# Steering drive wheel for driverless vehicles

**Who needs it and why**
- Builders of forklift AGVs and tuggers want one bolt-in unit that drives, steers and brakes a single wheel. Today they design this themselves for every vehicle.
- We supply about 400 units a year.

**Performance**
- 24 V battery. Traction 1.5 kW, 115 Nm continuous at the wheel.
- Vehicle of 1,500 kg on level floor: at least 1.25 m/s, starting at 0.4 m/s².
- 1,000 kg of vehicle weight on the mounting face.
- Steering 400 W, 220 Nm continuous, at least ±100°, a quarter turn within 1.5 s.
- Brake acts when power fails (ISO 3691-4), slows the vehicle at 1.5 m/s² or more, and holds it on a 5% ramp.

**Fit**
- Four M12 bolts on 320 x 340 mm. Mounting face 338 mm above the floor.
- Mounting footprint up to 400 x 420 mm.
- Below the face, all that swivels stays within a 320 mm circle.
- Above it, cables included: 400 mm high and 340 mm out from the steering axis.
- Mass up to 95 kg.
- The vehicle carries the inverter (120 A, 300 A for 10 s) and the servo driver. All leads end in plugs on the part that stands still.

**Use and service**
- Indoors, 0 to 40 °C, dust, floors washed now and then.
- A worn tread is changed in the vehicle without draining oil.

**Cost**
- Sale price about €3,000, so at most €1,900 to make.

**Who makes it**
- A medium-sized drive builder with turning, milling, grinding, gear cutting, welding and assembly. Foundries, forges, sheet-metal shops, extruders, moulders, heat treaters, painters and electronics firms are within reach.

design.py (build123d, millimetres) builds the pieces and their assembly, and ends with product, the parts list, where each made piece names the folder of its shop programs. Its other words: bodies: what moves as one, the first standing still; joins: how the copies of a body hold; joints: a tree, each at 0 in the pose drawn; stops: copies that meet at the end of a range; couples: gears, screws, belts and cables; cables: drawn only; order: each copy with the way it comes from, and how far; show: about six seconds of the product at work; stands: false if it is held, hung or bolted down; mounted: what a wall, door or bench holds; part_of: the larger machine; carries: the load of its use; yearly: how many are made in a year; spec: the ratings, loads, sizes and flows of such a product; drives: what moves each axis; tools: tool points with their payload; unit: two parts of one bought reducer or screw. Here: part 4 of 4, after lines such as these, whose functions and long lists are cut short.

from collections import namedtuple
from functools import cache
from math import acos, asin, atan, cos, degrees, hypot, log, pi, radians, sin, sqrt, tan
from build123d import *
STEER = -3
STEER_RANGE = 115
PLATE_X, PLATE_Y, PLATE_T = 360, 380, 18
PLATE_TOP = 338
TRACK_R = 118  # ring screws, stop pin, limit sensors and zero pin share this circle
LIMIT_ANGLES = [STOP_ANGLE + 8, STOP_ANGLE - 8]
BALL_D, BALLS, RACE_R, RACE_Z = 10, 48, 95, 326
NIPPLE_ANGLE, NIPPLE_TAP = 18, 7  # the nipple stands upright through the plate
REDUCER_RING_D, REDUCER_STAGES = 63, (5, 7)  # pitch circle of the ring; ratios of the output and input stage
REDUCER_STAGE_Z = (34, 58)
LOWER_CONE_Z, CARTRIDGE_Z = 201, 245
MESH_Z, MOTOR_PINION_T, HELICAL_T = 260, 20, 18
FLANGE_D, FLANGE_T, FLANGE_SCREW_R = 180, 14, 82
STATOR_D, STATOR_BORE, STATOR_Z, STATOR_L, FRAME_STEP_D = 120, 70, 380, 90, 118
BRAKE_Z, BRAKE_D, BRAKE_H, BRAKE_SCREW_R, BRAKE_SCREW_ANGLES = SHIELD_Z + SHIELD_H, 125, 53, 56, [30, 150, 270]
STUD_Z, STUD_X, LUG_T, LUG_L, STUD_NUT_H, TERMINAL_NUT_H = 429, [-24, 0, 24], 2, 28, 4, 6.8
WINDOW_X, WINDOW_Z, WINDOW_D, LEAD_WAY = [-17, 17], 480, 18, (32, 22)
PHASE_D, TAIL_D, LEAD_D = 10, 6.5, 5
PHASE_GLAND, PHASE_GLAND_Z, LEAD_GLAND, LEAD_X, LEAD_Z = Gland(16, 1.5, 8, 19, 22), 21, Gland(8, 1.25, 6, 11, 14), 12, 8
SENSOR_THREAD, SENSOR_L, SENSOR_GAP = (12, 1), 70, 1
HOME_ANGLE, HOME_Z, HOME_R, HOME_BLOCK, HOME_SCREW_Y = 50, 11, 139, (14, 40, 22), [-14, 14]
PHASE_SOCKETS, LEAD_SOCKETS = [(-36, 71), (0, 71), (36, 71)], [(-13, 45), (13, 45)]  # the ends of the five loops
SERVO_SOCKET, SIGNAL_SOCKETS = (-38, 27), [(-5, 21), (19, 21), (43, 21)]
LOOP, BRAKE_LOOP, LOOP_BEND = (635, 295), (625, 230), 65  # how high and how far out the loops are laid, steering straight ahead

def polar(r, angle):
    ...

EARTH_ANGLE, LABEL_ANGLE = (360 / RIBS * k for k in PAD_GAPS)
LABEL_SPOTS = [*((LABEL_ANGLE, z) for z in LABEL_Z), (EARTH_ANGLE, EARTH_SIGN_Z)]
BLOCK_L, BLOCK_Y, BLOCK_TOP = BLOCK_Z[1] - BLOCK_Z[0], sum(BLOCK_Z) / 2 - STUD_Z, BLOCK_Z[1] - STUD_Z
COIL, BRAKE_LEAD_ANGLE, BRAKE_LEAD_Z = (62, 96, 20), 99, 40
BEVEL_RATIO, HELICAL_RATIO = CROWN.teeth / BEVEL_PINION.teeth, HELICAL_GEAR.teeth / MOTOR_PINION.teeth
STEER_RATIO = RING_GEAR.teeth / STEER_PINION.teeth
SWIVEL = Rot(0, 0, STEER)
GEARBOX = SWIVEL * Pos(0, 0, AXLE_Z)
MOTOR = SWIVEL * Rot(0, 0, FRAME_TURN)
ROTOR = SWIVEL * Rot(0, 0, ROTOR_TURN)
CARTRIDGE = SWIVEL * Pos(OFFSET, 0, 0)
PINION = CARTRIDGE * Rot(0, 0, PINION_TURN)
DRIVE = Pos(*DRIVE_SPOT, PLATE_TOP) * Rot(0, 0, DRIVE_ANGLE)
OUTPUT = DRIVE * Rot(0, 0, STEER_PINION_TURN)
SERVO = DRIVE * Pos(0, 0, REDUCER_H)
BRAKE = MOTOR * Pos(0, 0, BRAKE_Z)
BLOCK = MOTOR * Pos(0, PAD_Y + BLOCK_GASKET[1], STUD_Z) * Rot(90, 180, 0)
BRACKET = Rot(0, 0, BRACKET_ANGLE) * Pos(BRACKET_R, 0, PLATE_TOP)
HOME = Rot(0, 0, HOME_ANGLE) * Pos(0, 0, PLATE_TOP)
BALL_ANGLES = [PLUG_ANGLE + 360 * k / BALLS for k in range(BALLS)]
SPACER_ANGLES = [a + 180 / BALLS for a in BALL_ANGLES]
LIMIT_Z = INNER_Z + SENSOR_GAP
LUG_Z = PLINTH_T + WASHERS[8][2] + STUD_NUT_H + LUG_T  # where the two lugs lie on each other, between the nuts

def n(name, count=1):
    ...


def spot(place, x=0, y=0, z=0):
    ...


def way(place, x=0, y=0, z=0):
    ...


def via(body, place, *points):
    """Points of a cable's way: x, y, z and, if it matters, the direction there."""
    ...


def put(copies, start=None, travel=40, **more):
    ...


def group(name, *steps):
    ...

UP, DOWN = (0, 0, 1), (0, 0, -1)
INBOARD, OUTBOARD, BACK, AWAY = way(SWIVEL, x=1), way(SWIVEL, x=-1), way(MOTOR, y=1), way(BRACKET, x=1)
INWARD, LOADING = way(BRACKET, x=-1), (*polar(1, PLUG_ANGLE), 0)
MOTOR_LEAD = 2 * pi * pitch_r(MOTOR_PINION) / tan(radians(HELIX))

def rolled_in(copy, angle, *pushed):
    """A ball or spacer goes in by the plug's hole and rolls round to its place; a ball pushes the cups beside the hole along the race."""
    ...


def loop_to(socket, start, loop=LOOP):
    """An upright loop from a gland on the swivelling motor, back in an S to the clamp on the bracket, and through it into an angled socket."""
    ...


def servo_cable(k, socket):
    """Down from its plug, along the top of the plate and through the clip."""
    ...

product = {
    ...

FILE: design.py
    "joints": [
        {"name": "steer", "type": "hinge", "on": "frame", "moves": "swivel", "at": [0, 0, RACE_Z], "axis": UP, "range": [-STEER_RANGE - STEER, STEER_RANGE - STEER]},
        {"name": "wheel", "type": "hinge", "on": "swivel", "moves": "wheel", "at": spot(GEARBOX), "axis": INBOARD},
        {"name": "bevel pinion", "type": "hinge", "on": "swivel", "moves": "pinion shaft", "at": spot(CARTRIDGE, z=CARTRIDGE_Z - 20), "axis": UP},
        {"name": "traction rotor", "type": "hinge", "on": "swivel", "moves": "rotor", "at": [0, 0, STATOR_Z], "axis": UP},
        {"name": "steering pinion", "type": "hinge", "on": "frame", "moves": "steering output", "at": spot(DRIVE), "axis": UP},
        {"name": "reducer stage", "type": "hinge", "on": "frame", "moves": "steering carrier", "at": spot(DRIVE, z=REDUCER_STAGE_Z[1]), "axis": UP},
        {"name": "servo", "type": "hinge", "on": "frame", "moves": "servo rotor", "at": spot(SERVO), "axis": UP},
    ],
    "stops": [{"joint": "steer", "at": side * STEER_RANGE - STEER, "between": ["Ring gear-1", "Stop pin-1"]} for side in (-1, 1)],
    "couples": [
        {"follows": "bevel pinion", "drive": "wheel", "ratio": -BEVEL_RATIO, "between": ["Bevel pinion-1", "Crown gear-1"]},
        {"follows": "traction rotor", "drive": "bevel pinion", "ratio": -HELICAL_RATIO, "between": ["Motor pinion-1", "Helical gear-1"]},
        {"follows": "steering pinion", "drive": "steer", "ratio": -STEER_RATIO, "between": ["Steering pinion-1", "Ring gear-1"]},
        {"follows": "reducer stage", "drive": "steering pinion", "ratio": REDUCER_STAGES[0], "between": ["Reducer carrier-1", "Reducer output-1"], "unit": True},
        {"follows": "servo", "drive": "reducer stage", "ratio": REDUCER_STAGES[1], "between": ["Reducer input-1", "Reducer carrier-1"], "unit": True},
    ],
    "drives": [
        # 5.5 N m at 2590 rpm, 22:1, 95 %
        {"joint": "wheel", "by": ["Stator-1", "Rotor-1"], "rated": 115, "peak": 290, "speed": 706, "brake": True},
        # 1.27 N m at 3000 rpm, 204:1, 85 %
        {"joint": "steer", "by": ["Servo stator-1", "Servo rotor-1"], "rated": 220, "peak": 440, "speed": 88},
    ],
    # The 1,000 kg are the vehicle's share on the plate; it moves 1,500 kg. The unit has no tool point
    "tools": [{"on": "Mounting plate-1", "at": [0, 0, PLATE_TOP], "payload_kg": 1000}],
    "carries": [{"on": ["Tread-1"], "newtons": 10000, "way": UP}],
    # The vehicle's 24 V battery feeds its inverter and servo driver through a fuse and a contactor. Its stop button opens that contactor:
    # both drives lose torque, the brake coil loses power and the springs apply the brake. All leads end on the connector bracket.
    #   Inverter U, V, W, 16 V AC from 24 V DC, 120 A, 300 A for 10 s:  300 A phase sockets 1 to 3, three 25 mm2 cables of 150 C to the studs; 16 mm2 class H tails to the winding
    #   Inverter's sensor supply, 12 V, 20 mA:             lead socket 1, 6 x 0.14 mm2, to the speed sensor board (+, A, B, 0 V) and the KTY84
    #   Inverter's brake output, 24 V, 1.25 A:             lead socket 2, 2 x 0.75 mm2, to the brake coil
    #   Servo driver U, V, W, PE, 24 V, 23 A, 46 A peak:   50 A servo socket, 4 x 6 mm2, to the servo's 50 A power plug
    #   Servo driver's encoder input, 5 V, 0.15 A:         signal socket 1, 3 shielded pairs, to the servo's encoder plug
    #   Servo driver's home input, 24 V, 10 mA:            signal socket 2, 3 x 0.25 mm2, to the home sensor
    #   Servo driver's limit inputs, 24 V, 20 mA:          signal socket 3, 2 leads of 3 x 0.25 mm2, to the two limit sensors
    # The five loops are robot cable for moving bends of 5 diameters and a twist of 360 degrees a metre, gripped by a gland at one end and by the clamp at the other.
    # Both ends point up, so that a loop opens toward the brake as the wheel steers, and passes clear of the servo.
    # The servo's two cables lie still, along the far edge of the plate's top
    # The sensor lead's cores part inside the motor: four go to the board's plug and two to the KTY84, drawn as one
    "cables": [
        *({"d": PHASE_D, "finish": "black rubber", "through": via("swivel", BLOCK, (x, LUG_L, LUG_Z + PHASE_D / 2, 0, 1, 0), (x, BLOCK_TOP - PHASE_GLAND.length, PHASE_GLAND_Z, 0, 1, 0),
                                                                  (x, BLOCK_TOP + PHASE_GLAND.height, PHASE_GLAND_Z, 0, 1, 0)) + loop_to(socket, x)} for x, socket in zip(STUD_X, PHASE_SOCKETS)),
        *({"d": TAIL_D, "finish": "white rubber", "through": via("swivel", BLOCK, (x, LUG_L, LUG_Z - 4, 0, 1, 0), (across, along, -4, 0, 0.1, -1), (across, along, -23, 0, 0, -1))}
          for x, (across, along) in zip(STUD_X, ((WINDOW_X[0] - 2, 48.5), (WINDOW_X[1] - 3.5, 50), (WINDOW_X[1] + 3.5, 51)))),
        {"d": 3, "finish": "grey rubber", "through": via("swivel", BLOCK, (-4, 70, -23, -0.3, -1, 0.3), (-14, 54.5, -15, 0, 0, 1), (-14, 54.5, -2, 0, 0, 1), (-LEAD_X, BLOCK_TOP - LEAD_GLAND.length, LEAD_Z, 0, 1, 0))},
        {"d": LEAD_D, "finish": "grey rubber", "through": via("swivel", BLOCK, (-LEAD_X, BLOCK_TOP - LEAD_GLAND.length, LEAD_Z, 0, 1, 0), (-LEAD_X, BLOCK_TOP + PHASE_GLAND.height, LEAD_Z, 0, 1, 0))
            + loop_to(LEAD_SOCKETS[0], -LEAD_X)},
        {"d": LEAD_D, "finish": "grey rubber", "through": via("swivel", BRAKE * Rot(0, 0, BRAKE_LEAD_ANGLE), (COIL[1] / 2, 0, BRAKE_LEAD_Z, 1, 0, 0), (BRAKE_D / 2 + LEAD_GLAND.height, 0, BRAKE_LEAD_Z, 1, 0, 0))
            + via("frame", BRACKET, (-88, LEAD_X, 250, 0.5, 0, 0.87)) + loop_to(LEAD_SOCKETS[1], LEAD_X, BRAKE_LOOP)},
        servo_cable(0, SERVO_SOCKET),
        servo_cable(1, SIGNAL_SOCKETS[0]),
        {"d": 4, "finish": "black rubber", "through": via("frame", HOME, (FLANGE_D / 2 + SENSOR_GAP + SENSOR_L, 0, HOME_Z, 1, 0, 0)) + via("frame", BRACKET, (-16, *SIGNAL_SOCKETS[1], 1, 0, 0))},
        *({"d": 4, "finish": "black rubber", "through": via("frame", Rot(0, 0, angle), (TRACK_R + 3.8, -3.5, LIMIT_Z + SENSOR_L - 4, 0.73, -0.68, 0),
                                                                  (TRACK_R + 15, -14, PLATE_TOP + 18, 0, 0, -1), (TRACK_R + 20, -30, PLATE_TOP + 3, 0, -1, 0))
            + via("frame", BRACKET, (-16, *SIGNAL_SOCKETS[2], 1, 0, 0))} for angle in LIMIT_ANGLES),
    ],
    "order": [
        put(["Housing-1"]),
        put(["Wheel seal-1"], INBOARD, 130),
        put(["Outer wheel cup-1", "Outer wheel cone-1"], INBOARD, 120),
        group("axle", put(["Wheel shaft-1"]), put(n("Wheel stud", 5), OUTBOARD)),
        put(["@axle"], OUTBOARD, 140),
        put(["Shaft spacer-1"], INBOARD, 110),
        group("pinion", put(["Pinion cartridge-1"]), put(["Pinion cup-1", "Pinion cone-1"], DOWN), put(["Bevel pinion-1"], DOWN, 90), put(["Pinion spacer-1"], UP, 70),
              put(["Pinion cup-2", "Pinion cone-2"], UP, 60)),
        put(["Cartridge shim-1"], UP),
        put(["@pinion"], UP, 120),
        put(n("Cartridge screw", 4), UP, 50),
        put(["Crown gear-1"], INBOARD, 80),
        put(["Inner wheel cone-1"], INBOARD),
        put(["Shaft washer-1"], INBOARD),
        put(["Shaft screw-1"], INBOARD),
        # The cover goes on dry first; the gap under its flange, with the bearings at their preload, picks the shim
        group("side cover", put(["Side cover-1"]), put(["Inner wheel cup-1"], OUTBOARD, 30), put(["Cover shim-1"], OUTBOARD, 15), put(["Cover O-ring-1"], OUTBOARD, 15)),
        put(["@side cover"], INBOARD),
        put(n("Cover screw", 8), INBOARD, 25),
        put(["Gear key-1"], path=[way(PINION, x=6), [0, 0, 40]]),
        put(["Helical gear-1"], UP),
        put(["Pinion nut-1"], UP, 20),
        put(["Oil plug-1"], DOWN, 20),
        put(["Oil plug-2"], way(SWIVEL, y=1), 20),
        put(n("Lid dowel", 2), UP, 20),
        put(["Top cover-1"], UP, 20),
        put(n("Lid screw", 8), UP),
        put(["Stack dowel-1"], UP, 20),
        put(["Ring gear-1"], UP),
        group("slewing bearing", put(["Outer ring-1"]), put(n("Ring seal", 2), in_place="wound"), put(["Inner ring-1"], UP),
              *(step for k in reversed(range(BALLS)) for step in (rolled_in(f"Ball spacer-{k + 1}", SPACER_ANGLES[k]), rolled_in(f"Ball-{k + 1}", BALL_ANGLES[k], BALLS, *[1] * (k == 0)))),
              put(["Loading plug-1"], LOADING, 20), put(["Plug pin-1"], UP, 25), put(["Channel plug-1"], (*polar(1, NIPPLE_ANGLE), 0), 15)),
        put(["@slewing bearing"], UP),
        put(n("Stack screw", 8), UP, 70),
        put(["Stop pin-1"], UP, 50),
        group("plate", put(["Mounting plate-1"]),
              put(["Reducer foot-1", "Reducer barrel-1", "Reducer adapter-1", *n("Reducer cup", 2), *n("Reducer cone", 2), "Reducer output-1", *n("Output planet", 3),
                   "Reducer carrier-1", *n("Input planet", 3), "Reducer input-1"], UP, 70),
              put(n("Reducer screw", 4), DOWN), put(["Steering key-1"], way(OUTPUT, x=1), 10), put(["Steering pinion-1"], DOWN), put(["Steering washer-1"], DOWN, 10),
              put(["Steering pinion screw-1"], DOWN, 25)),
        put(["@plate"], UP, 70),
        put(["Index tab-1"], UP, 10),
        put(n("Ring screw", 6), UP),
        put(["Grease nipple-1"], UP),
        put(["Dust ring-1"], UP, 20),
        group("rotor", put(["Rotor shaft-1"]), put(["Rotor-1"], UP, 190), put(["Magnet ring-1"], UP, 70), put(["Motor bearing inner-2", "Motor bearing outer-2"], UP, 60)),
        group("stator", put(["Motor frame-1"]), put(["Stator-1", "Winding-1"], UP, 150), put(["Stator pin-1"], BACK, 25)),
        group("upper shield", put(["Upper shield-1"]), put(n("Board washer", 2), DOWN, 15), put(["Speed sensor board-1"], DOWN, 15), put(n("Board screw", 2), DOWN, 20)),
        group("motor", put(["Lower shield-1"]), put(["Motor bearing inner-1", "Motor bearing outer-1"], UP, 80), put(["Bore circlip-1"], UP, 60), put(["@stator"], UP, 20),
              put(["@rotor"], UP, 260), put(["Shaft circlip-1"], DOWN, 50), put(["Motor seal-1"], DOWN), put(["Nose O-ring-1"], DOWN),
              put(["Motor key-1"], way(ROTOR, x=1), 10), put(["Motor pinion-1"], DOWN, 30), put(["Motor washer-1"], DOWN, 10), put(["Motor pinion screw-1"], DOWN, 25),
              put(["Wave washer-1"], UP), put(["@upper shield"], UP, 70), put(n("Tie rod", 4), UP, 190), put(n("Tie nut", 4), UP, 20),
              *(put([copy], way(MOTOR, *polar(1, EARTH_ANGLE)), 15) for copy in (*n("Earth washer", 2), "Earth screw-1")),
              *(put([copy], way(MOTOR, *polar(1, angle)), 15) for copy, (angle, _) in zip(n("Label screw", 3), LABEL_SPOTS))),
        put(["@motor"], path=[[0, 0, 22], [0, 0, 90]], lead=MOTOR_LEAD, at=[0, 0, MESH_Z]),
        put(n("Flange washer", 6), UP, 200),
        put(n("Flange screw", 6), UP, 200),
        put(["Breather-1"], UP, 200),
        group("home sensor", put(["Sensor block-1"]), put(["Proximity sensor-3"], way(HOME, x=1), 70), put(["Sensor nut-3"], way(HOME, x=1), 25)),
        put(["@home sensor"], UP, 260),
        put(n("Sensor block screw", 2), UP),
        group("terminals", put(["Terminal block-1"]), put(n("Terminal stud", 3), way(MOTOR, y=-1)), put(n("Terminal washer", 3), BACK, 30), put(n("Stud nut", 3), BACK, 30),
              put(["Block gasket-1"], way(MOTOR, y=-1), 10), put(["Lead gland-1"], UP, 15)),
        put(n("Lead bush", 2), BACK, 20),
        put(["@terminals"], BACK, 20),
        put(n("Block screw", 4), BACK, 45),
        put(n("Phase gland", 3), UP, 20),
        put(n("Winding lug", 3), BACK, 30),
        put(n("Cable lug", 3), BACK, 20),
        put(n("Terminal spring washer", 3), BACK, 20),
        put(n("Terminal nut", 3), BACK, 20),
        group("terminal lid", put(["Terminal lid-1"]), put(["Terminal lid gasket-1"], way(MOTOR, y=-1), 10)),
        put(["@terminal lid"], BACK, 20),
        put(n("Terminal lid screw", 4), BACK, 20),
        put(["Brake key-1"], way(ROTOR, x=1), 10),
        put(["Brake counterplate-1", "Brake disc-1", "Brake hub-1", "Brake armature-1", *n("Brake sleeve", 3), *n("Brake spring", 6), "Brake coil-1", "Brake body-1"], UP),
        put(["Hub circlip-1"], UP),
        put(n("Brake screw", 3), UP, 70),
        put(["Brake cap-1"], UP, 15),
        put(["Dust band-1"], UP, 60),
        put(["Lead gland-2"], way(MOTOR, *polar(1, BRAKE_LEAD_ANGLE)), 15),
        put(["Servo case-1", *n("Servo rear screw", 4), "Servo set screw-1", "Servo cap-1", "Servo stator-1", "Servo front bearing-1", "Servo rear bearing-1", "Servo encoder-1", "Servo rotor-1"], UP),
        put(n("Servo screw", 4), UP, 110),
        put(["Hub screw-1"], way(DRIVE, y=-1), 60),
        put(["Access plug-1"], way(DRIVE, y=-1), 15),
        put(["Encoder plug-1", "Servo plug-1"], way(SERVO, y=1), 15),
        put(n("Proximity sensor", 2), UP),
        put(n("Sensor nut", 2), UP, 50),
        put(["Connector bracket-1"], AWAY, 20),
        put(n("Bracket screw", 2), UP, 120),
        put(["Servo socket-1", *n("Signal socket", 3)], AWAY, 45),
        put(["Servo socket nut-1", *n("Signal socket nut", 5)[2:]], INWARD, 20),
        put([*n("Phase socket", 3), *n("Lead socket", 2)], INWARD, 20),
        put([*n("Power socket nut", 3), *n("Signal socket nut", 2)], AWAY, 20),
        put(n("Clamp screw", 2), AWAY, 45),
        put(["Cable clamp-1"], INWARD),
        put(["Cable clamp-2"], INWARD, 25),
        put(n("Clamp nut", 2), INWARD, 15),
        put(["Cable clip-1"], UP, 20),
        put(["Clip screw-1"], UP, 20),
        group("wheel", put(["Wheel core-1"]), put(["Tread-1"], in_place="poured")),
        put(["@wheel"], OUTBOARD, 110),
        put(n("Wheel washer", 5), OUTBOARD, 25),
        put(n("Wheel spring washer", 5), OUTBOARD, 25),
        put(n("Wheel nut", 5), OUTBOARD, 25),
        # Last, the gearbox is filled to its side plug with oil, which is no piece
    ],
    "show": [
        {"move": {"wheel": 300}, "seconds": 1.5},
        {"move": {"steer": 90, "wheel": 540}, "seconds": 1.5},
        {"move": {"steer": -90, "wheel": 900}, "seconds": 2.5},
        {"move": {"steer": 0, "wheel": 1080}, "seconds": 1.5},
    ],
    "spec": {
        "size": [PLATE_X, PLATE_Y, BRAKE_Z + BRAKE_H],
        "grams": 80000,
        "volts": 24,
        "watts": 1900,
        "loads": [{"joint": "wheel", "newton_metres": 115}, {"joint": "steer", "newton_metres": 220}],
    },
}
